Survey teams work a torpedo-shaped underwater vehicle from an unmanned boat. Nobody is aboard to hook or lift it. They need a rope-driven sliding launch platform that puts the vehicle into the water over the stern, catches it again and brings it home. A latch in the vehicle's bow closes on a rope held across its path.

The platform stands in a stern well, open aft, 1,450 mm wide and 2,400 mm long, with its floor 171 mm below the deck. Eight M12 deck bolts are given in four pairs: 80 mm apart lengthwise within a pair, pairs 1,407 mm apart lengthwise and 1,510 mm across, the aft pairs centred 445 mm ahead of the stern edge. The boat gives no power, only a radio link. Salt spray reaches everything, and the stern end goes under water. A stop, by hand or radio, or a power failure must leave everything where it is.

The maker is a small metal fabrication shop with two fitters and no money for moulds or dies.

| Target or limit | Value |
|---|---|
| Volume | 5 a year |
| Vehicle | 50 kg, 250 mm across, 2 m long |
| Rated rope pull | 1,800 N |
| Landing on the stern lip, within 130 mm of the centreline | 1,000 N |
| Lip below well floor, lowered | at least 450 mm |
| Slope | at most 30° |
| Stowed overhang behind stern | at most 1.2 m |
| Stowed width; height above deck | at most 1.9 m; 1.35 m |
| Mass | at most 280 kg |
| Stowed to lowered | at most 60 s |
| Catching rope held level | ±10° roll, 5 s period |
| One charge | 8 h with 5 launches and recoveries |
| Works cost | 25,000 euros |

# The design

**Getting the lip under water**

The lip depth and the stowed overhang pull against each other, so I start there. The simplest layout is a ramp hinged at the stern that only tips. Its hinge can sit 115 mm ahead of the stern edge and 155 mm above the well floor, with the lip 125 mm above the hinge line. At the full 1.2 m overhang and the full 30° slope, the lip drops 1,315·sin 30° − 125·cos 30° = 549 mm below the hinge. That is 394 mm below the floor, and I need 450.

So the ramp has to slide out before it tips. A carriage runs 800 mm aft in the base and carries the hinge. The lip is 1,860 mm behind the hinge, and 25° is enough: 1,860·sin 25° − 125·cos 25° − 155 = 518 mm below the floor.

**Base and carriage**

Two 100 × 50 × 5 steel channels are the rails. Stainless linear guides would need machined seats over 2.35 m, which the cost aim does not allow. Rolled channel needs only sawing, drilling, welding and paint, and its upper flange holds the carriage down. That matters: a 1,000 N landing acts 1,925 mm behind the last axle, and the wheelbase is 1,080 mm, so the front wheels lift with 1,925/1.08 = 1,780 N before any weight counts against it. The wheels are turned acetal, 88 mm in a 90 mm space, on sealed stainless bearings.

The carriage must lie within the channels' height, so it is only 40 mm deep. I weld it from S355 tube, because aluminium of that depth has a third of the stiffness. The tube ends are capped against sea water.

For the slide drive I compare a long screw with a rack. The screw needs bearings at both ends and lies in the spray. A rack bolts to the floor ties, and its aft end can stop short, so that the carriage drives itself off for service. A stepper turns a 40:1 worm reducer and a 17-tooth, module 6 pinion. At 4.3 N m and 45 % efficiency the thrust is 4.3 × 40 × 0.45/0.051 = 1,500 N at 40 mm/s. Even 260 kg on a 10° slope needs only 440 N before friction. The mesh is 11 mm high, so a tooth sees about 1,500/(11 × 6 × 0.3) = 76 MPa, which C45 steel carries. The worm cannot be driven backwards, so it is the brake.

**Tipping**

An actuator between carriage and ramp has 125 mm of height and an arm of perhaps 0.1 m. A landing makes 1,860 N m about the hinge, so it would have to hold 18.6 kN. A hoist rope can only pull one way. Instead, two bought push rods stand beside a tower at the ramp's head. Their arm is 1.08 m when level and 0.99 m at full tilt, so a landing puts about 940 N in each, or 1,220 N in one if it is 130 mm off centre, against 2,500 N rated. They extend 457 mm of their 500 mm stroke. Self-locking screws hold them.

**Ramp and tower**

The ramp is what gets tipped, so it is aluminium. Its five long tubes weigh 17 kg; in steel they would weigh 49 kg and use up most of my mass margin. Each side has two 60 × 40 × 3 tubes with a 40 × 20 × 5 channel welded underneath, which doubles the second moment of area from 277,000 to about 580,000 mm⁴. A landing 130 mm off centre puts 71 % of the moment on one side: 1,297 N m at the hinge lug's bolt holes, or 74 MPa. The ramp's own weight comes on top. I take 110 MPa as the limit beside welds. Bolts pass through welded-in crush tubes, so they cannot dent the walls.

Two boxes on the tower hold the battery and the controls. Stacked, they would stand 1,363 mm above the deck, over the limit. Side by side they reach 1,196 mm.

**Catching and hauling**

The catching rope is the base of a rope triangle. Side lines hold its corners and run over two sheaves on wings that flare to 1,715 mm, and a winch on the tower hauls the apex. The vehicle rolls in over acetal rollers, between buffers 290 mm apart, until its nose sits in a plastic collar.

To keep the rope level, each corner has its own lift. At 10° of roll a corner 0.56 m off centre moves ±99 mm and, with a 5 s period, peaks at 124 mm/s. A 4 mm lead screw would need about 2,250 rev/min for 150 mm/s. A toothed belt with 80 mm per turn needs 112. The motor's 0.5 N m on a 12.7 mm radius gives 39 N; the side line pulls with at most 30 N, mostly across the travel. A belt can be driven backwards, so without brakes the lifts would go slack on a stop. Each motor therefore has a spring brake that closes when the current fails. At 0.5 N m it holds the same 39 N. Even with the line 29° out of the sheave's plane on both sides, it pulls 2 × 30·sin 29° = 29 N along the travel, and the slider adds about 4 N. Spring drums keep the side lines taut and pay out 2.6 m.

With a 100:1 gearbox the winch would give 60 N m. That is 1,800 N on the drum's first layer, at a radius of 33 mm, but only about 1,540 N on the second, which begins after about 0.9 m of the haul. If the rope legs climb to a third layer near the end, the rated pull takes 1,800 × 0.045 = 81 N m. So the gearbox is 140:1 and rated for 60 × 1.4 = 84 N m. The motor's current stays the same, and the rope runs at 0.10 m/s on the first layer instead of 0.14. The driver's current limit follows the winch's encoder from layer to layer, which keeps the pull at 1,800 N. The loaded rope bends down to the nose over a polished fairlead of 25 mm radius, about eight rope diameters across.

The chute is 2 mm folded aluminium on three bearers. Tubes across their ends share out a landing. If these are stiff, one 130 mm off centre puts 62 % on the nearer side bearer: 37 for its share of the stiffness and 25 for the offset. That is 620 N, 710 mm out: 440 N m on 4,860 mm³, 91 MPa.

**Five a year**

Most pieces are sawn from stock and drilled in a jig, or laser-cut and folded. Milling, turning and routing are kept for what a saw or laser cannot shape, such as joints, wheels and rope guides. The wings are slotted 40 mm profile, so motors and switches can be shifted along them. The belt clamp, whose toothed slit would be awkward to mill, is printed.

**Power and cables**

A 25.6 V, 40 Ah battery holds 1,024 Wh. The controls take 3 A at 24 V for 8 h, 576 Wh. One launch and recovery takes about 38 Wh: rods 13, lifts 12, winch 6, slide 4, and 3 for the two lift brakes, at 6 W each for a quarter of an hour. Five make 190 Wh, and the total is 766.

Cables leave through the box floors. Those for wings, collar and carriage run down the tower's aft legs and along the outer rails to sealed sockets, and two cross to the carriage in loops at the hinge. The rails have drain valves. A stop button and a radio stop open one contactor; the computer stays on.

**Putting it together**

The channels go on the ties, the carriage rolls in from aft, then come the rack, upper ties and aft stops. The welded ramp and tower are lowered on, the hinge shaft is pushed through and the rods are pinned. Winch, cradle, chute, wings and boxes follow. For service the aft upper tie comes off with its stops, and the pinion runs clear of the rack after about 1.2 m. From there the worm no longer brakes the carriage, so a steel eye on its fore cross tube takes a tackle, which is rigged beforehand to wire strops round the two fore deck brackets. The tackle pulls the strops inward as well as aft, but between channel and deck they cannot slip off, and behind each bracket the well leaves 21 mm for the wire. With ramp and tower, 260 kg on a 10° slope pull 440 N, and a 10 mm shackle pin then presses on the 6 mm eye with 440/(6 × 10) = 7 MPa. The carriage also needs a trolley behind the stern to roll on to; its height, its hold on the stern and its strength under ramp and tower have to be worked out.

**Check**

- Volume, 5 a year: met; no piece needs a mould or die.
- Vehicle: met for size, with 20 mm a side at the buffers and 2.4 m from collar to lip; the rolling load is to be tested.
- Rope pull: met by calculation. The winch's 84 N m could pull 84/0.045 = 1,867 N on a third layer and more on the first two; the driver holds it to 1,800 N.
- Landing: to be tested. The stresses above are under 110 MPa, but the ramp's own weight must be added to them before release, and I estimate that the lip sinks 57 mm.
- Lip depth: met, 518 mm. Slope: met, 25°.
- Overhang: met, 1,055 mm. Width: met, 1,715 mm. Height: met, 1,196 mm.
- Mass: to be weighed. My budget is 210 kg; adding up the pieces gives about 242 kg. Both are under 280.
- Time: met by calculation, 20 s to slide and 30.5 s to tip.
- Rope held level: met for stroke and speed, 198 of 525 mm and 124 of 143 mm/s vertically with the ramp lowered; the control is to be tested.
- One charge: to be tested; 766 of 1,024 Wh.
- Holding on a stop: met for slide (worm), tilt (lead screws) and winch (load brake), and by calculation for the corner lifts, whose brakes hold 39 N against at most 33. They add about 0.2 kg to each wing.
- Deck bolts and well: met. The holes are 80, 1,407 and 1,510 mm apart, the aft pairs 445 mm ahead of the stern edge, and the base takes 1,408 of 1,450 mm in width and 2,350 of 2,400 mm in length.
- Salt water: to be tested. The hinge bushes have no seals.
- Cost: not costed. Material, bought units and shop hours have to be totalled against the 25,000 euros first. Stock sections, rolled channel and bought drives serve it.

One more doubt: in the last 0.8 m of the haul the splice and both rope legs wind on to the drum together. That needs a trial with a real rope.

The model below still lacks the trolley for service. That, the stresses with the ramp's own weight and the costing hold up its release.

design.py (build123d, millimetres) builds the pieces and their assembly, and ends with product, the parts list, where each made piece names the folder of its shop programs. Its other words: bodies: what moves as one, the first standing still; joins: how the copies of a body hold; joints: a tree, each at 0 in the pose drawn; stops: copies that meet at the end of a range; loops: pins that close a linkage; couples: gears, screws, belts and cables; cables: drawn only; order: each copy with the way it comes from, and how far; show: about six seconds of the product at work; stands: false if it is held, hung or bolted down; mounted: what a wall, door or bench holds; edge: stands at a table's edge; carries: the load of its use; yearly: how many are made in a year; spec: the ratings, loads, sizes and flows of such a product; drives: what moves each axis; tools: tool points with their payload. Part 1 of 6:

FILE: design.py
"""Rope-driven sliding launch and recovery platform for an underwater vehicle. x runs aft, y to starboard, z up."""

from collections import namedtuple
from functools import cache
from math import atan, atan2, ceil, cos, degrees, hypot, pi, radians, sin, sqrt, tan

from build123d import *


X, Y, Z = Vector(1, 0, 0), Vector(0, 1, 0), Vector(0, 0, 1)
SIDES = (-1, 1)  # port, starboard
SIDE_NAMES = ("port", "starboard")
LOW = (Align.CENTER, Align.CENTER, Align.MIN)
HIGH = (Align.CENTER, Align.CENTER, Align.MAX)

# ---------------------------------------------------------------- stock and threads
Stock = namedtuple("Stock", "type w h wall r", defaults=(0, 0))
TUBE = 40
HALF = TUBE / 2
CHANNEL = Stock("channel", 100, 50, 5)
LOWER_TIE = Stock("rect", 40, 5)
UPPER_TIE = Stock("rect", 30, 5)
STEEL_TUBE = Stock("box", TUBE, TUBE, 2, 4)
CROSS_TUBE = Stock("box", TUBE, TUBE, 3, 4)
BRACE_TUBE = Stock("box", TUBE, TUBE, 1.5, 3)
KEEL_TUBE = Stock("box", 80, TUBE, 2, 4)
ALLOY_TUBE = Stock("box", TUBE, TUBE, 2, 4)
STOUT_TUBE = Stock("box", TUBE, TUBE, 3, 4)
RAIL_TUBE = Stock("box", 60, TUBE, 3, 4)
SPINE_TUBE = RAIL_TUBE._replace(wall=2.5)
END_TUBE = Stock("box", 30, TUBE, 2, 3)
PROFILE = Stock("profile", TUBE, TUBE, r=4)  # 40 x 40, slot 8
SLOT_W, SLOT_LIP, SLOT_ROOM, SLOT_SHOULDER, SLOT_DEPTH, SLOT_FLOOR = 8.2, 4.3, 20, 8.2, 12.2, 12
PROFILE_CORE, PROFILE_VOID, PROFILE_VOID_R, PROFILE_VOID_AT = 6.8, 6.8, 2, 15
PITCH = {3: 0.5, 4: 0.7, 5: 0.8, 6: 1, 8: 1.25, 10: 1.5, 12: 1.75, 16: 2, 17: 1, 22: 1.5, 23: 1}
CLEAR = {3: 3.4, 4: 4.5, 5: 5.5, 6: 6.6, 8: 9, 10: 11}
SINK = 2.24  # ISO 10642 head, times the thread
PILOT = 3.7  # for 4.8 tapping screws
LEAD_IN = 0.5
SEAM = 0.5
CRUSH_TUBES = {6: Stock("tube", 10, 10, 1.5), 8: Stock("tube", 12, 12, 1.5)}  # welded in wherever a bolt passes a tube
DOWEL_GRIP, WASHER_T = 0.03, 1.6

# ---------------------------------------------------------------- base
BASE_L, BASE_Y = 2350, 700
TIE_T = LOWER_TIE.h
BASE_TOP = TIE_T + CHANNEL.w
TIE_XS = [115 + 530 * k for k in range(5)]
TIE_SCREW_Y = 685
DECK_L, DECK_H, DECK_W, DECK_T, DECK_R = 175, 170, 110, 4, 5
DECK_XS, DECK_HOLES, DECK_HOLE_D = (498, 1905), 80, 13.5  # M12 deck bolts
MODULE, PINION_TEETH, BACKLASH = 6, 17, 0.8  # the mesh has 1.1 of room sideways, the wheels' flanges 0.5
RACK_BAR = Stock("rect", 32, 16)
RACK_X, RACK_L, RACK_Y, RACK_SCREW_Y = 95, 1765, 225, 243  # RACK_Y is the pitch line
DIAGONAL, DIAGONAL_GAP, DIAGONAL_END = Stock("rect", 30, TIE_T), 45, 12  # from the rack, either side of the second tie, to the starboard channel
DIAGONAL_RUN = TIE_SCREW_Y - RACK_SCREW_Y
DIAGONAL_RACK_XS, DIAGONAL_CHANNEL_XS = [[TIE_XS[1] + d * (DIAGONAL_GAP + run) for d in SIDES] for run in (0, DIAGONAL_RUN)]
TRAVEL = 800
FORE_STOP, AFT_STOP, BUFFER_D, BUFFER_H, BUFFER_Y = Stock("rect", 40, 10), Stock("rect", 40, 60), 16, 5, 663  # inside the channels
FLAG_YS, FLAG_T, FLAG_GAP = (-560, -365), 20, 3  # what the end switches sense, fore and aft
FORE_FLAG_NOSE, FORE_FLAG_SCREWS, AFT_FLAG_L, AFT_FLAG_SCREWS, FLAG_BOLT_L = 12, 16, 44, 28, 50
TARGET_D, TARGET_T = 40, 8  # on the aft flag's bolt, under the tie

# ---------------------------------------------------------------- carriage
CAR_Z = TIE_T + CHANNEL.w / 2
CAR_TOP = CAR_Z + HALF
CAR_XS, CAR_Y, GIRDER_Y, BRACE_Y = (220, 835, 1450), 627, 350, 290
BAY = CAR_XS[1] - CAR_XS[0] - TUBE
DRIVE_CROSS_X = 510
PLATE_T, CAP_T = 6, 3
TACKLE_EYE_L, TACKLE_EYE_H, TACKLE_EYE_HOLE = 40, 30, 12  # for a shackle with a 10 mm pin
ROD_PLATE_L, ROD_PLATE_YS = 120, (305, 615)
DRIVE_PLATE_XS, DRIVE_PLATE_YS, MESH_TRAVEL = (620, 790), (10, 360), 4
SEAT_XS, SEAT_W = (1310, 1465), 260
WHEEL_D, WHEEL_FLANGE_D, WHEEL_W, WHEEL_FLANGE_W, WHEEL_Y = 88, 96, 34, 9.5, 640
WHEEL_Z = TIE_T + CHANNEL.wall + WHEEL_D / 2
WHEEL_XS = ((290, 735), (1150, 1370))
STOP_XS = (WHEEL_XS[0][0] - WHEEL_D / 2 - BUFFER_H, WHEEL_XS[1][1] + TRAVEL + WHEEL_D / 2 + BUFFER_H)
BEARING_BORE, BEARING_D, BEARING_W, BEARING_RING, BEARING_Y, BEARING_GRIP = 17, 40, 17.5, 25, 653, 0.2  # 3203-2RS
AXLE_STUD, AXLE_THREAD, AXLE_SHOULDER, AXLE_BOSS = 64, 28, 24, Stock("round", 22, 22)
AXLE_SHIM, AXLE_FLATS, AXLE_FLATS_Z = 1, 19, 3  # shims take up the weldment's error in width
PINION_X, PINION_Z, PINION_W, PINION_H, PINION_HUB = 713, 10, 18, 43, 50
PINION_RECESS_D, PINION_RECESS, END_WASHER_D, END_WASHER_T = 32, 8.5, 30, 2.5
PINION_Y = RACK_Y - MODULE * PINION_TEETH / 2
OUTPUT_D, KEY_W, KEY_TO, SET_SCREW_Z = 25, 8, 15.8, 32  # DIN 6885 key 8 x 7
REDUCER_H, REDUCER_CENTRES, REDUCER_FACE, REDUCER_PCD, REDUCER_RATIO = 92, 50, 80, 85, 40  # size 050 worm reducer
NEMA34, NEMA34_HOLES, NEMA34_PILOT, NEMA34_SHAFT, NEMA34_L = 86, 69.6, 73, 14, 130
SWITCH_L, SWITCH_W, SWITCH_H, SWITCH_EAR, SWITCH_HOLES, SWITCH_LEAD = 44, 14, 12, 6, 32, 8
TIE_WRAP_XS, TIE_WRAP_W, TIED = ((450, 750, 1000, 1300), (900, 1080)), 4.8, 4  # cable ties on the girders

# ---------------------------------------------------------------- hinge and push rods
HINGE_X, HINGE_Z, TILT = 1435, 155, 25
SHAFT = Stock("tube", 40, 40, 5)
SHAFT_L, SHAFT_D, SHAFT_LEAD = 690, 39.7, 2  # ground from the tube, for bores of 40
BLOCK_Y, BLOCK_T, BLOCK_R, BLOCK_XS, BLOCK_SCREWS = 100, 30, 35, (-115, -23), (-95, -35)
BUSH_D, BUSH_FLANGE, BUSH_FLANGE_T = 46, 56, 3
SET_RING_D, SET_RING_W = 63, 18  # DIN 705 A40
LUG_Y, LUG_L, LUG_T, LUG_R, LUG_SCREWS = 270, 90, 30, 32, 64
ROD_Y, ROD_FOOT, ROD_HEAD = 435, (350, 120), (385, 1180)
ROD_STROKE, ROD_RESERVE, ROD_LEAD = 500, 20, 4  # the reserve is what the ram could go in beyond the ramp's feet
ROD_L = hypot(ROD_HEAD[0] - ROD_FOOT[0], ROD_HEAD[1] - ROD_FOOT[1])
ROD_TILTED = Vector(HINGE_X, 0, HINGE_Z) + Vector(ROD_HEAD[0] - HINGE_X, 0, ROD_HEAD[1] - HINGE_Z).rotate(Axis.Y, TILT)
ROD_SWITCHES = (0, hypot(ROD_TILTED.X - ROD_FOOT[0], ROD_TILTED.Z - ROD_FOOT[1]) - ROD_L)  # set to trip as the feet land, and at full tilt
HOUSING_XS, HOUSING_ZS, HOUSING_W, HOUSING_R = (-118, 40), (-292, -36), 74, 24
ROD_TUBE, ROD_TUBE_END, ROD_STRIP, RAM_D, RAM_L = (56, 46), -990, 26, 30, 690
PIN_D, PIN_PLAY, EYE_BUSH_D = 12, 0.06, 14
FORK_W, FORK_GAP = 60, 31
CLEVIS_L, CLEVIS_BASE, CLEVIS_R, CLEVIS_SCREWS = 90, 10, 25, (72, 36)
HANGER_H, HANGER_WINDOW, HANGER_SCREWS, HANGER_SHIM = 32, 56, 20, 1

# ---------------------------------------------------------------- ramp and tower
RAMP_X, RAMP_L, RAMP_Y, RAMP_TOP = 185, 2400, 370, 240
RAMP_END, RAMP_Z, RAMP_UNDER = RAMP_X + RAMP_L, RAMP_TOP - HALF, RAMP_TOP - TUBE
RAIL_X, RAIL_L = RAMP_X + END_TUBE.w, RAMP_L - 2 * END_TUBE.w
OUTER_Y, INNER_Y = RAMP_Y - RAIL_TUBE.w / 2, RAMP_Y - 1.5 * RAIL_TUBE.w
DOUBLER, DOUBLER_XS, DOUBLER_TAPER = Stock("channel", 40, 20, 5), (650, 2400), 45  # under each pair of rails
END_TUBE_Y = RAMP_Y - CAP_T
POST_XS = [1275 + 470 * k for k in range(3)]
RUNG_XS = [POST_XS[0] - 470, *POST_XS]
RUNG_L = INNER_Y - RAIL_TUBE.w
RUNG_STRIP, RUNG_STRIP_GAP = Stock("rect", 10, 20), 5  # the gap clears the rung's welds
FOOT_Y, PLUG_T, FOOT_PLUG_H = 235, 3, 18
BEARER_X, BEARER_L, BEARER_YS = 2500, 765, (-260, 0, 260)
BEARER_TIE_X = 3205  # under the chute
LIP_TUBE, LIP_TUBE_Y = Stock("box", 30, 20, 2, 3), 320  # under the chute's lip
TOWER_L, TOWER_TOP, SHELF_Z, SHELF_T = 400, 1200, 608, 5
LEG_XS, LEG_Y = (RAMP_X + HALF, RAMP_X + TOWER_L - HALF), RAMP_Y - HALF
TOWER_X = RAMP_X + TOWER_L / 2
STAY_LEAN, STAY_GAP, STAY_L = 15, 50, 262
OUTRIGGER_L, OUTRIGGER_GAP = 150, 120
WAY_D, WAY_Z, WAY_OUT_X, WAY_STERN_X = 25, 1090, 1340, 2490  # cable ways
LEG_LANE, LEG_LANE_DROP = 4.5, 6  # two cables enter each aft leg either side of the way's middle, and to port a third below them
RAIL_DRAIN_END, WEEP_D, VALVE_D, VALVE_L = 12, 6, 10, 13  # each outer rail has a weep hole forward and a drain valve aft
PLUG_M, WINCH_PLUG_M, SOCKET_L, PLUG_AXIS, PLUG_TAIL = 17, 23, 10, 24, 28  # keyed round connectors
FLANGE, FLANGE_T, FLANGE_R, FLANGE_HOLES, SOCKET_HOLE, SOCKET_BACK = (30, 48), 3, 10, 36, 20, 8  # of the sockets under the rails

# ---------------------------------------------------------------- cradle: tracks, collar, guide posts
BED_XS, BED_W, BED_T = (915, 2495), 150, 2
TRACK_XS, TRACK_L, TRACK_W, TRACK_H, TRACK_FLOOR, TRACK_GROOVE = (935, 1765), 720, 80, 38, 6, 41
ROLLER_D, ROLLER_W, ROLLER_PITCH, ROLLERS, ROLLER_Z, ROLLER_AXLE = 44, 40, 47, 15, 30, 8
ROLLER_XS = [TRACK_L / 2 + ROLLER_PITCH * (k - (ROLLERS - 1) / 2) for k in range(ROLLERS)]
TRACK_SCREWS = [(ROLLER_XS[k] + ROLLER_PITCH / 2, 11 * s) for k, s in ((0, 1), (6, -1), (13, 1))]  # where a key passes between the rollers
TRACK_SLEEVE, TRACK_WASHER, TRACK_HOLES = 10, 18, (13, 10.2, 13)  # the bolts clamp sleeves; the plastic grows from the middle one
COLLAR_X, COLLAR_W, COLLAR_H, COLLAR_T, COLLAR_HOLE, COLLAR_HOLE_Z, COLLAR_SLOT = 890, 520, 360, 12, 230, 180, 90
COLLAR_FOOT_L, COLLAR_FOOT_W, COLLAR_FOOT_T, COLLAR_TOE, COLLAR_TOE_W = 710, 40, 10, 50, 550
CORE_W, CORE_H, CORE_T, CORE_HOLE, CORE_SLOT, CORE_RIM = 500, 340, 15, 250, 170, 30
COLLAR_CORNER = 8
COLLAR_SCREW_Y, COLLAR_SCREW_ZS = 235, (60, 310)
LEVER_Y, LEVER_Z, LEVER_L, LEVER_W, LEVER_T, LEVER_REST, LEVER_SWING = 32, 335, 85, 12, 4, 28, 75  # the nose switch's lever hangs in the slot, and leans aft
LEVER_SHAFT, LEVER_ROLLER, NOSE_SWITCH_YS, NOSE_SWITCH_ZS, NOSE_SWITCH_HOLES = 6, (17, 6), (47, 83), (298, 350), 20
COLLAR_LEAD, COLLAR_LEAD_D, COLLAR_WAY_X, COLLAR_WAY_Y = (68, 335), 25, 832, 150  # the nose switch's lead, and the hole that passes its plug
POST_Y, POST_H, ARM_L, BUMPER_Z = 187, 395, 170, 440
BRACKET_LONG, BRACKET_SHORT, BRACKET_T, BRACKET_R, BRACKET_EDGE = 130, 100, 5, 7, 14
RIB_LONG, RIB_SHORT, RIB_CORNER = 92, 62, 9

# ---------------------------------------------------------------- winch, tensioners, camera
WINCH_X, WINCH_Z, DRUM_D, WINCH_RATIO = 388, 670, 60, 140
WINCH_BOLT_X, WINCH_BOLT_YS, WINCH_FOOT_T = 58, (-48, 163), 10
HAUL_D, LINE_D, APEX, HAUL, DEAD_WRAPS, SPLICE = 6, 3, (2400, 0, 585), 1950, 5, (9, 30)
HAUL_R = (DRUM_D + HAUL_D) / 2
FAIRLEAD_BAR, FAIRLEAD_L, FAIRLEAD_R, FAIRLEAD_RUN = Stock("rect", 60, 10), 140, 25, 19  # on the shelf's aft edge
FAIRLEAD_OVERHANG, FAIRLEAD_EDGE, FAIRLEAD_SCREWS, FAIRLEAD_CHAMFER = 2, 9, 110, 1.5
FAIRLEAD_X = RAMP_X + TOWER_L + FAIRLEAD_OVERHANG - FAIRLEAD_BAR.w / 2
PAY_OUT, LINE_TURNS = 2.6 / 2.8, 13  # side line for each length of rope that is hauled; turns of it on the drum
LINE_CORE_D, LINE_BARE = 2, 100  # a side line is stripped to its HMPE core from so far outside its eye
REEL_POST_X, REEL_POST_TOP, REEL_STAY_RUN, REEL_Z = 2050, 610, 112, 537
REEL_FOOT, REEL_FOOT_L, REEL_PAD_L, REEL_FOOT_SCREWS = Stock("rect", 40, 10), 120, 70, 88
CASE_L, CASE_H, CASE_YS, CASE_CHAMFER, CASE_SCREWS = 135, 95, (-24, 21), 3, 44
POCKET_XS, POCKET_H, POCKET_R, POCKET_FLOOR = (18, 125), 84, 20, 5
COVER_T, COVER_INSET, COVER_SCREWS, COVER_THREAD = 3, 4, (115, 75), 9
ARBOR_X, ARBOR_D, ARBOR_FLATS, BARREL_D, REEL_D, REEL_CORE, REEL_W, REEL_GROOVE = 61, 8, 6, 62, 82, 66, 36, 10
DRUM_LIP, STUD_D, STUD_AT, DRAIN_D, POST_DRAIN_D = 28, 4, 22, 4, 8
EYE_D, EYE_HEAD, EYE_BORE = 14, 18, 8
CAMERA_X, CAMERA_D, CAMERA_H, CAMERA_NECK, CAMERA_RING, CAMERA_DROP = 658, 130, 85, 104, 18, 160
STRAP, STRAP_XS, STRAP_SCREW_XS = Stock("rect", 30, 6), (545, 672), (556, 574, 630, 660)

# ---------------------------------------------------------------- wings and corner lifts: u along the lower rail, v square to it
FLARE, RISE, UPPER_RISE = 31, 10, 13
WING_Y, WING_Z, UPPER_Z, WING_REACH, WING_POST_H, TIP_ZS = 354.5, 396, 546, 906, 395, (535, 785)
TIP_SEAM = 105  # above the tip post's foot
FORE_U, MAST_U, PORTAL_V = 290, 470, 670
FRAME_GRIP, FRAME_SEAT_D, FRAME_THREAD = 27, 14.5, 16  # at each butt an M8 lies sunk in one profile's slot, and goes into the other's core
ROOT_HOLES, ROOT_RUN, ROOT_EDGE = 26, 16, 13  # bent plates and T-nuts hold the mitred rails to the wing post
SLIDER_H, SLIDER_W, SLIDER_L, SLIDER_BACK, SLIDER_GAP, SLIDER_PLAY = 60, 35, 55, 18, 23, 0.3
SHEAVE_U, SHEAVE_D, SHEAVE_ROOT, SHEAVE_W, SHEAVE_PIN, GLIDER_SCREWS = 38.5, 40, 22, 22, 8, 12
LIFT = PORTAL_V - TUBE - HALF - SLIDER_H
BELT_W, BELT_T, PULLEY_D, PULLEY_FLANGE, PULLEY_TRAVEL = 6, 1.2, 24.6, 29, 80  # T5, 16 teeth
IDLER_V, IDLER_PIN, WINDOW_W, WINDOW_H = 57, 5, 10, 36
BELT_PITCH, BELT_TOOTH = 5, (2.7, 1.3)  # the room for a T5 tooth
CLAMP_H, CLAMP_V, CLAMP_T, CLAMP_SCREWS, CLAMP_TEETH = 10, 55, 5, (18, 28), 12
KEEPER_T, KEEPER_RIB, KEEPER_SCREWS = 0.8, 9, (10, 42)
CORNER_Y = 490  # the cross rope is cut for the top of the lifts, where the sheaves are closest
HOME_U, HOME_EAR = 365, 2
NEMA17, NEMA17_HOLES, NEMA17_PILOT, NEMA17_SHAFT, BELL, STACK = 42, 31, 22, 5, 13, 30
LIFT_BRAKE = 34  # behind the motor, on its shaft
LIFT_MOTOR_L = 2 * BELL + STACK + LIFT_BRAKE
MOUNT_T, MOUNT_R, MOUNT_FOOT, MOUNT_SCREWS, MOUNT_TRAVEL, MOTOR_U, MOTOR_V = 3, 3, 52, (26, 42), 4, 453, 702

# ---------------------------------------------------------------- chute
CHUTE_T, CHUTE_R, CHUTE_Z, CHUTE_X = 2, 3, RAMP_TOP + TUBE, 2500
CHUTE_APEX, CHUTE_HEEL, CHUTE_BILGE, CHUTE_NOSE = (2560, 250), (3295, 335), (3325, 610, 388), (2246, 325)
CHUTE_NOTCH, CHUTE_TOP_GAP = 70, 45  # room between the creases
FLANGE_US, FLANGE_IN, FLANGE_OUT, FLANGE_SCREW_US, FLANGE_HOLE = (40, 875), 26, 18, (120, 560, 840), 7
LIP_Y, LIP_DROP = 310, 16  # the floor's aft edge is folded down over the lip tube
CHUTE_SCREW_XS = (2850, 3035, 3220)
FLAP_TOP, FLAP_YS, FLAP_AFT_Y, FLAP_SCREW_YS = 327, (112, 160), 215, (124, 148)

# ---------------------------------------------------------------- energy module
BOX_L, BOX_W, BOX_H, BOX_T, BOX_R, BOX_Y = 400, 300, 143, 2, 2, 180
LID_T, LID_CHAMFER, LID_RECESS, LID_EAVES, GASKET_T, GASKET_SQUEEZE, GASKET_W = 20, 8, 8, 3, 6, 2, 17
LID_L, LID_W = BOX_L + 2 * LID_EAVES, BOX_W + 2 * LID_EAVES
SEAL_T, SEAL_ROOM = 1.5, 1.2  # flat seals under what passes a wall
LID_POCKET, LID_POCKET_R, LID_POCKET_DEPTH = (316, 266), 15, 15
LIMITER_D, LIMITER_FLANGE, LIMITER_FLANGE_T = 10, 16, 1.5
PILLAR_D, PILLARS, BEAD = 20, (344, 240), 12
RING_BORE, RING_CORD, RING_ROOM = 12, 2, 1.5  # an O-ring seals each end of a pillar
PILLAR_XYS = [(sx * PILLARS[0] / 2, sy * PILLARS[1] / 2) for sx in SIDES for sy in SIDES]
GLAND_XYS = {"starboard rod": (-120, 118), "plus": (-40, 118), "minus": (0, 118), "slide": (45, 118), "starboard lift": (85, 118), "camera": (125, 118),
             "winch": (-125, -118), "port rod": (-70, -118), "switches": (45, -118), "port lift": (85, -118), "collar": (125, -118)}
GLAND_BORE, GLAND_CABLES = 10, {5: ("switches", "collar"), 6: ("port lift", "starboard lift", "camera"), 7: ("port rod", "starboard rod", "plus", "minus"), 8: ("slide",)}
BATTERY_GLANDS, VENT_XYS = [(-40, -118), (0, -118)], [(-10, -118), (100, -118)]
BATTERY, BATTERY_AT, PAD, PAD_X = (300, 170, 120), (15, 20), (20, 60), 100
HOLD_W, HOLD_FOOT, HOLD_LIP, HOLD_T, HOLD_PLAY, HOLD_SCREWS = 60, 26, 30, 2, GASKET_T - GASKET_SQUEEZE, (36, 208)
STOP_BUTTON_AT, ISOLATOR_AT, CHARGER_AT, PANEL_HOLE, ISOLATOR_D = (55, 90), (-50, 70), (40, 70), 22, 44  # y, z in the forward wall
CHASSIS, CHASSIS_T, CHASSIS_Z, CHASSIS_SCREW_XYS = (350, 196), 5, 10, [(-165, 20), (165, 20), (0, -88), (100, 88)]
UNITS = {"Slide driver": ((140, 50, 95), [(-92, -64)]), "Lift driver": ((105, 27, 68), [(72, -80), (72, -47)]),  # size and places
         "Contactor": ((46, 44, 55), [(-120, -4)]), "Attitude sensor": ((36, 36, 22), [(-52, -4)]), "Rod driver": ((76, 48, 28), [(32, -3)]),
         "Terminal block": ((70, 40, 30), [(128, -5)]), "Computer": ((100, 64, 38), [(-108, 60)]),
         "Winch driver": ((60, 34, 30), [(132, 44)]), "Stop receiver": ((44, 24, 30), [(140, 80)])}
FUSE_HOLDER, FUSE_AT, EAR = (60, 24, 30), (-95, -116), 10
BOARD, BOARD_T, BOARD_AT, BOARD_HOLES, BOARD_LIFT = (120, 66), 1.6, (25, 61), (110, 56), 12
SOCKETS = {"supply": (-44, 26), "computer": (-29, 26), "bus": (-11, 26), "winch": (7, 26), "switches": (24, 26), "stop": (40, 26),  # on the board
           "slide": (-39, -26), "port lift": (-17, -26), "starboard lift": (7, -26), "contactor": (26, -26), "collar": (40, -26)}


# ---------------------------------------------------------------- features that many pieces share
Bore = namedtuple("Bore", "at along d depth tap sink ream flat", defaults=(0, 0, False, False))
Bend = namedtuple("Bend", "start end angle")  # what lies left of start to end is folded, upward if the angle is positive
Blank = namedtuple("Blank", "flat t radius bends base", defaults=(0, (), (0, 0)))


def tapped(at, along, m, depth):
    return Bore(at, along, m, depth, tap=m)


def sunk(at, along, m, depth):
    return Bore(at, along, CLEAR[m], depth, sink=SINK * m)


def sleeved(at, along, m):
    return Bore(at, along, CRUSH_TUBES[m].w + 0.2, TUBE + 2)


def tap_drill(m):
    return round(m - PITCH[m] + 0.001, 1)


def drilled_depth(bore):
    return bore.depth + 2 * PITCH[bore.tap] if bore.tap else bore.depth


def drill(bores):
    """Drills, taps and countersinks the piece in hand; each hole but a flat one ends in the drill's point."""
    for bore in bores:
        core, deep = tap_drill(bore.tap) if bore.tap else bore.d, drilled_depth(bore)
        with Locations(Plane(bore.at, z_dir=bore.along)):
            Cylinder(bore.d / 2, bore.depth, align=LOW, mode=Mode.SUBTRACT)
            if bore.tap:
                Cylinder(core / 2, deep, align=LOW, mode=Mode.SUBTRACT)
            if not bore.flat:
                with Locations((0, 0, deep)):
                    Cone(core / 2, 0, 0.3 * core, align=LOW, mode=Mode.SUBTRACT)
            if bore.sink:
                Cone(bore.sink / 2, 0, bore.sink / 2, align=LOW, mode=Mode.SUBTRACT)


@cache
def section(stock):
    with BuildSketch() as cut:
        if stock.type == "rect":
            Rectangle(stock.w, stock.h)
        elif stock.type == "box":
            RectangleRounded(stock.w, stock.h, stock.r)
            RectangleRounded(stock.w - 2 * stock.wall, stock.h - 2 * stock.wall, stock.r - stock.wall, mode=Mode.SUBTRACT)
        elif stock.type == "channel":
            Rectangle(stock.w, stock.h, align=(Align.CENTER, Align.MIN))
            with Locations((0, stock.wall)):
                Rectangle(stock.w - 2 * stock.wall, stock.h, align=(Align.CENTER, Align.MIN), mode=Mode.SUBTRACT)
        elif stock.type == "profile":
            RectangleRounded(stock.w, stock.h, stock.r)
            Circle(PROFILE_CORE / 2, mode=Mode.SUBTRACT)
            with GridLocations(2 * PROFILE_VOID_AT, 2 * PROFILE_VOID_AT, 2, 2):
                RectangleRounded(PROFILE_VOID, PROFILE_VOID, PROFILE_VOID_R, mode=Mode.SUBTRACT)
            flank = [(0, SLOT_W), (SLOT_LIP, SLOT_W), (SLOT_LIP, SLOT_ROOM), (SLOT_SHOULDER, SLOT_ROOM), (SLOT_DEPTH, SLOT_FLOOR)]
            with PolarLocations(HALF, 4):
                Polygon(*[(-d, w / 2) for d, w in flank], *[(-d, -w / 2) for d, w in flank[::-1]], align=None, mode=Mode.SUBTRACT)
        else:
            Circle(stock.w / 2)
            if stock.wall:
                Circle(stock.w / 2 - stock.wall, mode=Mode.SUBTRACT)
    return cut.sketch


def bar(stock, length, start=(0, 0), end=(0, 0)):
    """A sawn length along x from 0; start and end are each a mitre (over y) and a bevel (over z)."""
    spare = stock.w if any(start + end) else 0
    extrude(Plane.YZ.offset(-spare) * section(stock), length + 2 * spare, dir=X)
    if spare:
        for x, (mitre, bevel), keep in ((0, start, Keep.TOP), (length, end, Keep.BOTTOM)):
            split(bisect_by=Plane((x, 0, 0), z_dir=(1, -tan(radians(mitre)), -tan(radians(bevel)))), keep=keep)


def spin(profile, mode=Mode.ADD):
    """Revolves points (radius, z) about z."""
    with BuildSketch(Plane.XZ, mode=Mode.PRIVATE) as half:
        Polygon(*profile, align=None)
    revolve(half.sketch, Axis.Z, mode=mode)


def bore_through(d, t):
    spin([(0, 0), (d / 2 + LEAD_IN, 0), (d / 2, LEAD_IN), (d / 2, t - LEAD_IN), (d / 2 + LEAD_IN, t), (0, t)], Mode.SUBTRACT)


def rod(d, z0, z1, at=(0, 0), mode=Mode.ADD):
    with Locations((*at, z0)):
        Cylinder(d / 2, z1 - z0, align=LOW, mode=mode)


def block(xs, ys, zs, mode=Mode.ADD):
    with Locations((sum(xs) / 2, sum(ys) / 2, sum(zs) / 2)):
        Box(xs[1] - xs[0], ys[1] - ys[0], zs[1] - zs[0], mode=mode)


def prism(sides, across_flats, z0, z1, mode=Mode.ADD):
    with BuildSketch(Plane.XY.offset(z0), mode=Mode.PRIVATE) as outline:
        RegularPolygon(across_flats / 2, sides, major_radius=False)
    extrude(outline.sketch, z1 - z0, mode=mode)


def score(at, along, up, length):
    """A seam in the face that looks up, centred on a point of it."""
    with Locations(pose(at, along, up) * Rot(0, 0, 45)):
        Box(SEAM * sqrt(2), SEAM * sqrt(2), length, mode=Mode.SUBTRACT)


def about(size):
    return (-size / 2, size / 2)


def square(dx, dy=None):
    return [(sx * dx / 2, sy * (dy or dx) / 2) for sx in SIDES for sy in SIDES]


def k_factor(t, radius):
    return 0.38 if radius <= t else 0.43


def allowance(t, radius, angle=90):
    return radians(abs(angle)) * (radius + k_factor(t, radius) * t)


def deduction(t, radius):
    """How much shorter the flat is than the two outside lengths of a square bend."""
    return 2 * (radius + t) - allowance(t, radius)


def fold(blank):
    """Adds a sheet piece: its flat on z = 0, folded along each bend in turn from the base outward."""
    strips = []
    for bend in blank.bends:
        a, b = Vector(bend.start), Vector(bend.end)
        step = Z.cross((b - a).normalized()) * allowance(blank.t, blank.radius, bend.angle)
        strips.append((a - step / 2, b - step / 2, step))
    face = blank.flat.face()
    leaves = face.cut(*[Face(Wire.make_polygon([a, b, b + step, a + step])) for a, b, step in strips]).faces() if strips else [face]

    def leaf_at(point):
        return min(range(len(leaves)), key=lambda k: leaves[k].distance_to(point))

    places, solids = {leaf_at(Vector(blank.base)): Location()}, []
    for bend, (a, b, step) in zip(blank.bends, strips):
        parent, axis = places[leaf_at((a + b) / 2)], Axis(a + Z * (blank.t + blank.radius if bend.angle > 0 else -blank.radius), (b - a) * bend.angle)
        edge = Face(Wire.make_polygon([a, b, b + Z * blank.t, a + Z * blank.t]))
        solids.append(parent * Solid.revolve(edge, abs(bend.angle), axis))
        places[leaf_at((a + b) / 2 + step)] = parent * turned_about(axis, abs(bend.angle)) * Pos(-step)
    add(solids + [place * Solid.extrude(leaves[k], Z * blank.t) for k, place in places.items()])


def turned_about(axis, angle):
    return Pos(axis.position) * Location((0, 0, 0), axis.direction, angle) * Pos(-axis.position)


def pose(at, z=Z, x=None):
    """A place whose z points along z, and whose x points along x."""
    return Location(Plane(at, z_dir=z, x_dir=x or (Y if abs(Vector(z).X) > 0.9 else X)))


def spot(place, *point):
    return (place * Pos(*point)).position


def way(place, *direction):
    return spot(place, *direction) - place.position


def across(x, y, z):
    return Pos(x, y, z) * Rot(0, 0, 90)


def upright(x, y, z):
    return Pos(x, y, z) * Rot(0, -90, 0)


# ================================================================ base
CHANNEL_BORES = [*[Bore((x, s * CHANNEL.w / 2, BASE_Y - TIE_SCREW_Y), -s * Y, CLEAR[6], 7) for x in TIE_XS for s in SIDES],
                 *[Bore((x, -CHANNEL.w / 2, BASE_Y - TIE_SCREW_Y), Y, CLEAR[6], 7) for x in DIAGONAL_CHANNEL_XS]]


def make_base_channel():
    """Turned end for end, it serves either side."""
    with BuildPart() as channel:
        bar(CHANNEL, BASE_L)
        drill(CHANNEL_BORES)
    return channel.part


LOWER_TIE_BORES = [sunk((BASE_Y + y, 0, -TIE_T / 2), Z, 6, 7) for y in (-TIE_SCREW_Y, RACK_SCREW_Y, TIE_SCREW_Y)]
FORE_TIE_BORES = LOWER_TIE_BORES + [sunk((BASE_Y + FLAG_YS[0], d * FORE_FLAG_SCREWS / 2, -TIE_T / 2), Z, 6, 7) for d in SIDES]
UPPER_TIE_BORES = [Bore((BASE_Y + s * TIE_SCREW_Y, 0, TIE_T / 2), -Z, CLEAR[6], 7) for s in SIDES]
FLAG_TIE_BORES = [*UPPER_TIE_BORES, Bore((BASE_Y + FLAG_YS[1], 0, TIE_T / 2), -Z, CLEAR[8], 7),
                  *[sunk((BASE_Y + FLAG_YS[1] + d * AFT_FLAG_SCREWS / 2, 0, -TIE_T / 2), Z, 5, 7) for d in SIDES]]


def make_lower_tie():
    with BuildPart() as tie:
        bar(LOWER_TIE, 2 * BASE_Y)
        drill(LOWER_TIE_BORES)
    return tie.part


def make_fore_tie():
    with BuildPart() as tie:
        bar(LOWER_TIE, 2 * BASE_Y)
        drill(FORE_TIE_BORES)
    return tie.part


def make_upper_tie():
    with BuildPart() as tie:
        bar(UPPER_TIE, 2 * BASE_Y)
        drill(UPPER_TIE_BORES)
    return tie.part


def make_flag_tie():
    with BuildPart() as tie:
        bar(UPPER_TIE, 2 * BASE_Y)
        drill(FLAG_TIE_BORES)
    return tie.part


DIAGONAL_L = DIAGONAL_RUN * sqrt(2) + 2 * DIAGONAL_END
DIAGONAL_BORES = [sunk((x, 0, -TIE_T / 2), Z, 6, 7) for x in (DIAGONAL_END, DIAGONAL_L - DIAGONAL_END)]


def make_rack_diagonal():
    """Leads the slide's thrust from the rack into the channel; one of the two pulls in either direction."""
    with BuildPart() as diagonal:
        bar(DIAGONAL, DIAGONAL_L)
        drill(DIAGONAL_BORES)
    return diagonal.part


def flat_deck_bracket():
    less = deduction(DECK_T, DECK_R)
    length, line = DECK_H + DECK_W - less, DECK_H - less / 2
    with BuildSketch() as flat:
        Rectangle(DECK_L, length, align=(Align.CENTER, Align.MIN))
        with Locations(*[(s * DECK_HOLES / 2, length - DECK_W / 2) for s in SIDES]):
            Circle(DECK_HOLE_D / 2, mode=Mode.SUBTRACT)
    return Blank(flat.sketch, DECK_T, DECK_R, [Bend((-DECK_L / 2, line), (DECK_L / 2, line), 90)], (0, DECK_H / 2))


def make_deck_bracket():
    with BuildPart() as bracket:
        fold(flat_deck_bracket())
    return bracket.part


RACK_PITCH = pi * MODULE
RACK_LINE = MODULE - RACK_BAR.w / 2  # the pitch line; the teeth point to -y
RACK_GAPS = [(PINION_X - RACK_X) % RACK_PITCH + k * RACK_PITCH for k in range(ceil(RACK_L / RACK_PITCH))]
RACK_SCREW_XS = sorted(TIE_XS[:-1] + DIAGONAL_RACK_XS)
RACK_BORES = [tapped((x - RACK_X, RACK_LINE + RACK_SCREW_Y - RACK_Y, -RACK_BAR.h / 2), Z, 6, RACK_BAR.h + 2) for x in RACK_SCREW_XS]


def make_rack():
    """The teeth run out at the aft end, so that the pinion leaves them when the carriage is driven out for service."""
    mouth, floor = [(RACK_PITCH + BACKLASH) / 4 + depth * tan(radians(20)) for depth in (MODULE, -1.25 * MODULE)]
    with BuildPart() as rack:
        bar(RACK_BAR, RACK_L)
        with BuildSketch():
            with Locations(*[(x, RACK_LINE) for x in RACK_GAPS]):
                Polygon((-mouth, -MODULE), (mouth, -MODULE), (floor, 1.25 * MODULE), (-floor, 1.25 * MODULE), align=None)
        extrude(amount=RACK_BAR.h, both=True, mode=Mode.SUBTRACT)
        drill(RACK_BORES)
    return rack.part


STOP_Y, AFT_STOP_L = BASE_Y - CHANNEL.wall - AFT_STOP.w / 2, 2 * (TIE_XS[-1] - STOP_XS[1])
AFT_STOP_BORES = [tapped((AFT_STOP_L / 2, TIE_SCREW_Y - STOP_Y, AFT_STOP.h / 2), -Z, 6, 13)]


def make_fore_stop():
    """Welded to the channel's web; the stops take the drive's whole thrust if a switch fails."""
    with BuildPart() as stop:
        bar(FORE_STOP, AFT_STOP.h)
    return stop.part


def make_aft_stop():
    """Hangs on the upper tie's screw with its back against the web, and comes off with it, so that the carriage can roll out."""
    with BuildPart() as stop:
        bar(AFT_STOP, AFT_STOP_L)
        drill(AFT_STOP_BORES)
    return stop.part


FLAG_Z = CAR_TOP + SWITCH_H + FLAG_GAP
FORE_FLAG_BORES = [tapped((d * FORE_FLAG_SCREWS / 2, 0, FLAG_T / 2), Y, 6, 13) for d in SIDES]
AFT_FLAG_BAR = Stock("rect", UPPER_TIE.w, FLAG_T)
AFT_FLAG_BORES = [tapped((AFT_FLAG_L / 2, 0, FLAG_T / 2), -Z, 8, FLAG_T + 3), *[tapped((AFT_FLAG_L / 2 + d * AFT_FLAG_SCREWS / 2, 0, -FLAG_T / 2), Z, 5, 13) for d in SIDES]]


def flat_fore_flag():
    """Its nose reaches over the switch for the last 14 mm of the travel."""
    back, throat, nose = LOWER_TIE.w / 2, CAR_XS[0] - TUBE - TIE_XS[0], CAR_XS[0] - SWITCH_LEAD + SWITCH_W / 2 - TIE_XS[0]
    under, top = FLAG_Z - TIE_T, FLAG_Z - TIE_T + FORE_FLAG_NOSE
    with BuildSketch() as flat:
        Polygon((-back, 0), (back, 0), (throat, under - TUBE), (throat, under), (nose, under), (nose, top), (throat - FLAG_T, top), (-back, 30), align=None)
        fillet(flat.vertices(), 3)
    return Blank(flat.sketch, FLAG_T)


def make_fore_flag():
    with BuildPart() as flag:
        fold(flat_fore_flag())
        drill(FORE_FLAG_BORES)
    return flag.part


def make_aft_flag():
    """Holds the bolt that carries the target; the gap is set with the bolt and locked with its nut."""
    with BuildPart() as flag:
        bar(AFT_FLAG_BAR, AFT_FLAG_L)
        drill(AFT_FLAG_BORES)
    return flag.part


TARGET_BORES = [tapped((0, 0, TARGET_T), -Z, 8, TARGET_T + 3)]


def flat_flag_target():
    """Steel, and over the whole of the aft switch for the last 20 mm of the travel."""
    with BuildSketch() as flat:
        Circle(TARGET_D / 2)
    return Blank(flat.sketch, TARGET_T, base=(TARGET_D / 3, 0))


def make_flag_target():
    with BuildPart() as target:
        fold(flat_flag_target())
        drill(TARGET_BORES)
    return target.part


# ================================================================ carriage
END_CROSS_BORES, HINGE_CROSS_BORES = [[  # each tube has the holes of its own switch, and their screws are set with thread sealant
    tapped((CAR_Y + y + d * SWITCH_HOLES / 2, SWITCH_LEAD, HALF), -Z, 3, 6) for d in SIDES] for y in FLAG_YS]
FORE_SIDE_BORES, AFT_SIDE_BORES = [[Bore((x - x0 - HALF, -HALF, WHEEL_Z - CAR_Z), Y, AXLE_BOSS.w + 0.25, TUBE + 2) for x in xs] for x0, xs in zip(CAR_XS, WHEEL_XS)]
AXLE_BOSS_BORES = [Bore((0, 0, 0), X, 16.25, TUBE + 2)]
BRACE_L = (BRACE_Y - KEEL_TUBE.w / 2) * sqrt(2)


def make_end_cross_tube():
    with BuildPart() as tube:
        bar(STEEL_TUBE, 2 * CAR_Y)
        drill(END_CROSS_BORES)
    return tube.part


def make_hinge_cross_tube():
    with BuildPart() as tube:
        bar(CROSS_TUBE, 2 * CAR_Y)
        drill(HINGE_CROSS_BORES)
    return tube.part


def make_middle_cross_tube():
    with BuildPart() as tube:
        bar(STEEL_TUBE, 2 * CAR_Y)
    return tube.part


def flat_cross_tube_cap():
    # welded on all round, so that no sea water gets into the carriage
    with BuildSketch() as flat:
        RectangleRounded(TUBE, TUBE, STEEL_TUBE.r)
    return Blank(flat.sketch, CAP_T)


def make_cross_tube_cap():
    with BuildPart() as cap:
        fold(flat_cross_tube_cap())
    return cap.part


def make_fore_side_tube():
    with BuildPart() as tube:
        bar(STEEL_TUBE, BAY)
        drill(FORE_SIDE_BORES)
    return tube.part


def make_aft_side_tube():
    with BuildPart() as tube:
        bar(STEEL_TUBE, BAY)
        drill(AFT_SIDE_BORES)
    return tube.part


def make_axle_boss():
    with BuildPart() as boss:
        bar(AXLE_BOSS, TUBE)
        drill(AXLE_BOSS_BORES)
    return boss.part


def make_girder():
    with BuildPart() as tube:
        bar(STEEL_TUBE, BAY)
    return tube.part


def make_keel_tube():
    with BuildPart() as tube:
        bar(KEEL_TUBE, BAY)
    return tube.part


def make_inner_strut():
    with BuildPart() as tube:
        bar(BRACE_TUBE, GIRDER_Y - HALF - KEEL_TUBE.w / 2)
    return tube.part


def make_outer_strut():
    with BuildPart() as tube:
        bar(BRACE_TUBE, CAR_Y - GIRDER_Y - 1.5 * TUBE)
    return tube.part


def make_carriage_brace():
    with BuildPart() as tube:
        bar(BRACE_TUBE, BRACE_L, start=(45, 0), end=(-45, 0))
    return tube.part


def flat_rod_plate():
    with BuildSketch() as flat:
        with Locations((0, sum(ROD_PLATE_YS) / 2 - ROD_Y)):
            RectangleRounded(ROD_PLATE_L, ROD_PLATE_YS[1] - ROD_PLATE_YS[0], 3)
        with Locations(*square(*CLEVIS_SCREWS)):
            Circle(CLEAR[8] / 2, mode=Mode.SUBTRACT)
    return Blank(flat.sketch, PLATE_T)


def make_rod_plate():
    with BuildPart() as plate:
        fold(flat_rod_plate())
    return plate.part


REDUCER_SCREW_XYS = square(REDUCER_PCD / sqrt(2))


def flat_drive_plate():
    """The reducer slides in the slots to set the backlash."""
    with BuildSketch() as flat:
        with Locations((sum(DRIVE_PLATE_XS) / 2 - PINION_X, sum(DRIVE_PLATE_YS) / 2 - PINION_Y)):
            RectangleRounded(DRIVE_PLATE_XS[1] - DRIVE_PLATE_XS[0], DRIVE_PLATE_YS[1] - DRIVE_PLATE_YS[0], 3)
        Circle(PINION_HUB / 2, mode=Mode.SUBTRACT)
        with Locations(*REDUCER_SCREW_XYS):
            SlotCenterToCenter(MESH_TRAVEL, CLEAR[8], rotation=90, mode=Mode.SUBTRACT)
    return Blank(flat.sketch, PLATE_T, base=(0, PINION_HUB))


def make_drive_plate():
    with BuildPart() as plate:
        fold(flat_drive_plate())
    return plate.part


def flat_hinge_seat():
    with BuildSketch() as flat:
        with Locations((sum(SEAT_XS) / 2 - HINGE_X, 0)):
            RectangleRounded(SEAT_XS[1] - SEAT_XS[0], SEAT_W, 3)
        with Locations(*[(x, s * BLOCK_Y) for x in BLOCK_SCREWS for s in SIDES]):
            Circle(CLEAR[10] / 2, mode=Mode.SUBTRACT)
    return Blank(flat.sketch, PLATE_T)


def make_hinge_seat():
    with BuildPart() as plate:
        fold(flat_hinge_seat())
    return plate.part


def flat_tackle_eye():
    """In line with the keel; a tackle holds the carriage by it once the pinion has left the rack."""
    with BuildSketch() as flat:
        Rectangle(TACKLE_EYE_L, TACKLE_EYE_H)
        fillet(flat.vertices().group_by(Axis.X)[0], TACKLE_EYE_H / 3)
        with Locations(((TACKLE_EYE_H - TACKLE_EYE_L) / 2, 0)):
            Circle(TACKLE_EYE_HOLE / 2, mode=Mode.SUBTRACT)
    return Blank(flat.sketch, PLATE_T, base=(TACKLE_EYE_L / 4, 0))


def make_tackle_eye():
    with BuildPart() as eye:
        fold(flat_tackle_eye())
    return eye.part


WHEEL_SEAT, WHEEL_LIP = BEARING_Y + BEARING_W - WHEEL_Y, 34
WHEEL_OUTSIDE = [(WHEEL_FLANGE_D / 2 - 1, 0), (WHEEL_FLANGE_D / 2, 1), (WHEEL_FLANGE_D / 2, WHEEL_FLANGE_W - 1), (WHEEL_FLANGE_D / 2 - 1, WHEEL_FLANGE_W),
                 (WHEEL_D / 2, WHEEL_FLANGE_W), (WHEEL_D / 2, WHEEL_W - 1), (WHEEL_D / 2 - 1, WHEEL_W)]
WHEEL_INSIDE = [(BEARING_D / 2 + 1, 0), ((BEARING_D - BEARING_GRIP) / 2, 2), ((BEARING_D - BEARING_GRIP) / 2, WHEEL_SEAT), (WHEEL_LIP / 2, WHEEL_SEAT), (WHEEL_LIP / 2, WHEEL_W)]


def make_wheel():
    """The flange runs between the channels and guides the carriage. The bearing is pressed in up to the lip; lip and flange keep the wheel on it."""
    with BuildPart() as wheel:
        spin(WHEEL_OUTSIDE + WHEEL_INSIDE[::-1])
    return wheel.part


AXLE_SEAT = BEARING_Y - CAR_Y
AXLE_GROOVE = (AXLE_SEAT + BEARING_W, 1.35, 12)  # start, width and diameter for DIN 6799 12
AXLE_END = AXLE_GROOVE[0] + 4
AXLE_STUD_SIDE = [(6.5, -AXLE_STUD), (8, 1.5 - AXLE_STUD), (8, AXLE_SHIM), (AXLE_SHOULDER / 2, AXLE_SHIM)]
AXLE_SEAT_SIDE = [(BEARING_BORE / 2 - LEAD_IN, AXLE_END), (BEARING_BORE / 2 + 0.005, AXLE_END - LEAD_IN), (BEARING_BORE / 2 + 0.005, AXLE_SEAT), (AXLE_SHOULDER / 2, AXLE_SEAT)]


def ring_groove(start, width, d):
    with Locations((0, 0, start)):
        Cylinder(d, width, align=LOW, mode=Mode.SUBTRACT)
        Cylinder(d / 2, width, align=LOW)


def make_wheel_axle():
    """A spanner holds it by the flats, between tube and wheel."""
    with BuildPart() as axle:
        spin([(0, -AXLE_STUD), *AXLE_STUD_SIDE, *AXLE_SEAT_SIDE[::-1], (0, AXLE_END)])
        ring_groove(*AXLE_GROOVE)
        for s in SIDES:
            block(about(AXLE_SHOULDER), sorted((s * AXLE_FLATS / 2, s * AXLE_SHOULDER)), (AXLE_FLATS_Z, AXLE_END), Mode.SUBTRACT)
    return axle.part


PINION_TIP = MODULE * (PINION_TEETH + 2) / 2
PINION_OUTSIDE = [(PINION_HUB / 2 - 1, PINION_H), (PINION_HUB / 2, PINION_H - 1), (PINION_HUB / 2, PINION_W), (PINION_TIP, PINION_W), (PINION_TIP, 0)]
PINION_INSIDE = [(OUTPUT_D / 2 + LEAD_IN, PINION_H), (OUTPUT_D / 2, PINION_H - LEAD_IN), (OUTPUT_D / 2, PINION_RECESS),
                 (PINION_RECESS_D / 2, PINION_RECESS), (PINION_RECESS_D / 2, 0)]
PINION_BORES = [tapped((PINION_HUB / 2, 0, SET_SCREW_Z), -X, 6, 12)]


def make_pinion():
    """A screw and washer in the recess draw it up against the shaft's shoulder."""
    pitch_r = MODULE * PINION_TEETH / 2
    base_r, root_r = pitch_r * cos(radians(20)), pitch_r - 1.25 * MODULE

    def flank(r, side):
        roll = sqrt(max((r / base_r) ** 2 - 1, 0))
        angle = (RACK_PITCH - BACKLASH) / 4 / pitch_r + tan(radians(20)) - radians(20) - roll + atan(roll)
        return (r * cos(angle), side * r * sin(angle))

    def root(run, side):
        """The path of the hob's corner."""
        r, corner = hypot(root_r, run), (RACK_PITCH + BACKLASH) / 4 - 1.25 * MODULE * tan(radians(20)) - 0.2
        angle = pi / PINION_TEETH - (corner - run) / pitch_r - atan(run / root_r)
        return (r * cos(angle), side * r * sin(angle))

    with BuildPart() as pinion:
        with BuildSketch(mode=Mode.PRIVATE) as tooth:
            with BuildLine():
                for side in SIDES:
                    Line((0, 0), root(0.5, side))
                    Spline(*[root(run, side) for run in (0.5, 4, 8, 12, 16)], flank(base_r, side))
                    Spline(*[flank(base_r + (PINION_TIP - base_r) * (k / 6) ** 1.5, side) for k in range(7)])
                ThreePointArc(flank(PINION_TIP, -1), (PINION_TIP, 0), flank(PINION_TIP, 1))
            make_face()
        with BuildSketch():
            Circle(root_r)
            with PolarLocations(0, PINION_TEETH):
                add(tooth.sketch)
        extrude(amount=PINION_W)
        spin([(0, PINION_W), *PINION_OUTSIDE[2::-1], (0, PINION_H)])
        spin([(0, PINION_H), *PINION_INSIDE, (0, 0)], Mode.SUBTRACT)
        block((0, KEY_TO), about(KEY_W), (0, PINION_H), Mode.SUBTRACT)
        drill(PINION_BORES)
    return pinion.part


# ================================================================ hinge and rod ends: outlines in x and y, thickness along z
BLOCK_DROP = HINGE_Z - CAR_TOP - PLATE_T
BLOCK_BORES = [tapped((x, -BLOCK_DROP, BLOCK_T / 2), Y, 10, 22) for x in BLOCK_SCREWS]


def outline_hinge_block():
    """The boss overhangs the foot, so that it passes over the aft tie."""
    with BuildSketch() as outline:
        with BuildLine():
            shoulder, neck = (BLOCK_XS[0], 30 - BLOCK_DROP), (BLOCK_XS[1], -BLOCK_R)
            Polyline(shoulder, (BLOCK_XS[0], -BLOCK_DROP), (BLOCK_XS[1], -BLOCK_DROP), neck, (0, -BLOCK_R))
            boss = CenterArc((0, 0), BLOCK_R, -90, 218)
            Line(boss @ 1, shoulder)
        make_face()
        fillet(outline.vertices().sort_by_distance(Vector(neck))[0], 9)
    return outline.sketch


def make_hinge_block():
    with BuildPart() as bearing_block:
        extrude(outline_hinge_block(), BLOCK_T, dir=Z)
        bore_through(BUSH_D, BLOCK_T)
        drill(BLOCK_BORES)
    return bearing_block.part


BUSH_OUTSIDE = [(BUSH_D / 2 - LEAD_IN, -BLOCK_T), (BUSH_D / 2 + 0.04, 1.5 - BLOCK_T), (BUSH_D / 2 + 0.04, 0), (BUSH_FLANGE / 2, 0), (BUSH_FLANGE / 2, BUSH_FLANGE_T)]
BUSH_INSIDE = [(SHAFT.w / 2 + LEAD_IN, -BLOCK_T), (SHAFT.w / 2, LEAD_IN - BLOCK_T), (SHAFT.w / 2, BUSH_FLANGE_T)]


def make_hinge_bush():
    with BuildPart() as bush:
        spin(BUSH_OUTSIDE + BUSH_INSIDE[::-1])
    return bush.part

def make_hinge_shaft():
    with BuildPart() as shaft:
        rod(SHAFT_D, *about(SHAFT_L))
        chamfer(shaft.edges().filter_by(GeomType.CIRCLE), SHAFT_LEAD)
        rod(SHAFT.w - 2 * SHAFT.wall, *about(SHAFT_L), mode=Mode.SUBTRACT)
    return shaft.part


LUG_RISE, LUG_BORE = RAMP_UNDER - HINGE_Z, SHAFT.w
LUG_BORES = [*[tapped((s * LUG_SCREWS / 2, LUG_RISE, LUG_T / 2), -Y, 8, 17) for s in SIDES], tapped((0, -LUG_R, LUG_T / 2), Y, 8, 16)]


def outline_hinge_lug():
    with BuildSketch() as outline:
        with BuildLine():
            boss = CenterArc((0, 0), LUG_R, -150, 120)
            Polyline(boss @ 1, (LUG_L / 2, 14), (LUG_L / 2, LUG_RISE), (-LUG_L / 2, LUG_RISE), (-LUG_L / 2, 14), boss @ 0)
        make_face()
    return outline.sketch


def make_hinge_lug():
    with BuildPart() as lug:
        extrude(outline_hinge_lug(), LUG_T, dir=Z)
        bore_through(LUG_BORE, LUG_T)
        drill(LUG_BORES)
    return lug.part


CLEVIS_DROP = ROD_FOOT[1] - CAR_TOP - PLATE_T
CLEVIS_DECK = CLEVIS_BASE - CLEVIS_DROP
CLEVIS_BORES = [*[Bore((x, -CLEVIS_DROP, FORK_W / 2 + z), Y, CLEAR[8], CLEVIS_BASE + 1) for x, z in square(*CLEVIS_SCREWS)],
                Bore((0, 0, FORK_W), -Z, PIN_D, FORK_W + 2, sink=PIN_D + 2 * LEAD_IN, ream=True)]


def outline_clevis_ear():
    with BuildSketch() as outline:
        Circle(CLEVIS_R)
        Rectangle(2 * CLEVIS_R, -CLEVIS_DECK, align=(Align.CENTER, Align.MAX))
    return outline.sketch


def make_rod_clevis():
    with BuildPart() as clevis:
        extrude(outline_clevis_ear(), FORK_W, dir=Z)
        block(about(CLEVIS_L), (CLEVIS_DECK, CLEVIS_R), ((FORK_W - FORK_GAP) / 2, (FORK_W + FORK_GAP) / 2), Mode.SUBTRACT)
        block(about(CLEVIS_L), (-CLEVIS_DROP, CLEVIS_DECK), (0, FORK_W))
        drill(CLEVIS_BORES)
    return clevis.part


HANGER_BAR, HANGER_L = Stock("rect", FORK_W, HANGER_H), OUTRIGGER_GAP - 2 * HANGER_SHIM
HANGER_BORES = [*[tapped((x, d * HANGER_SCREWS / 2, 0), along, 8, 17) for x, along in ((0, X), (HANGER_L, -X)) for d in SIDES],
                Bore((HANGER_L / 2, FORK_W / 2, 0), -Y, PIN_D, FORK_W + 2, sink=PIN_D + 2 * LEAD_IN, ream=True)]


def outline_hanger_window():
    with BuildSketch() as window:
        with Locations((HANGER_L / 2, 0)):
            RectangleRounded(HANGER_WINDOW, FORK_GAP, 7)
    return window.sketch


def make_rod_hanger():
    with BuildPart() as hanger:
        bar(HANGER_BAR, HANGER_L)
        extrude(outline_hanger_window(), HANGER_H, both=True, mode=Mode.SUBTRACT)
        drill(HANGER_BORES)
    return hanger.part


def flat_hanger_shim():
    # cut from the sheet that fills the gap as welded, 0.5 to 2
    with BuildSketch() as flat:
        RectangleRounded(FORK_W, HANGER_H, 2)
        with GridLocations(HANGER_SCREWS, 0, 2, 1):
            Circle(CLEAR[8] / 2, mode=Mode.SUBTRACT)
    return Blank(flat.sketch, HANGER_SHIM)


def make_hanger_shim():
    with BuildPart() as shim:
        fold(flat_hanger_shim())
    return shim.part


PIN_GROOVE = (-FORK_W - 1.6, 1.15, 9)  # start, width and diameter for DIN 6799 9
PIN_L, PIN_HEAD, PIN_HEAD_T = FORK_W + 6, 18, 3
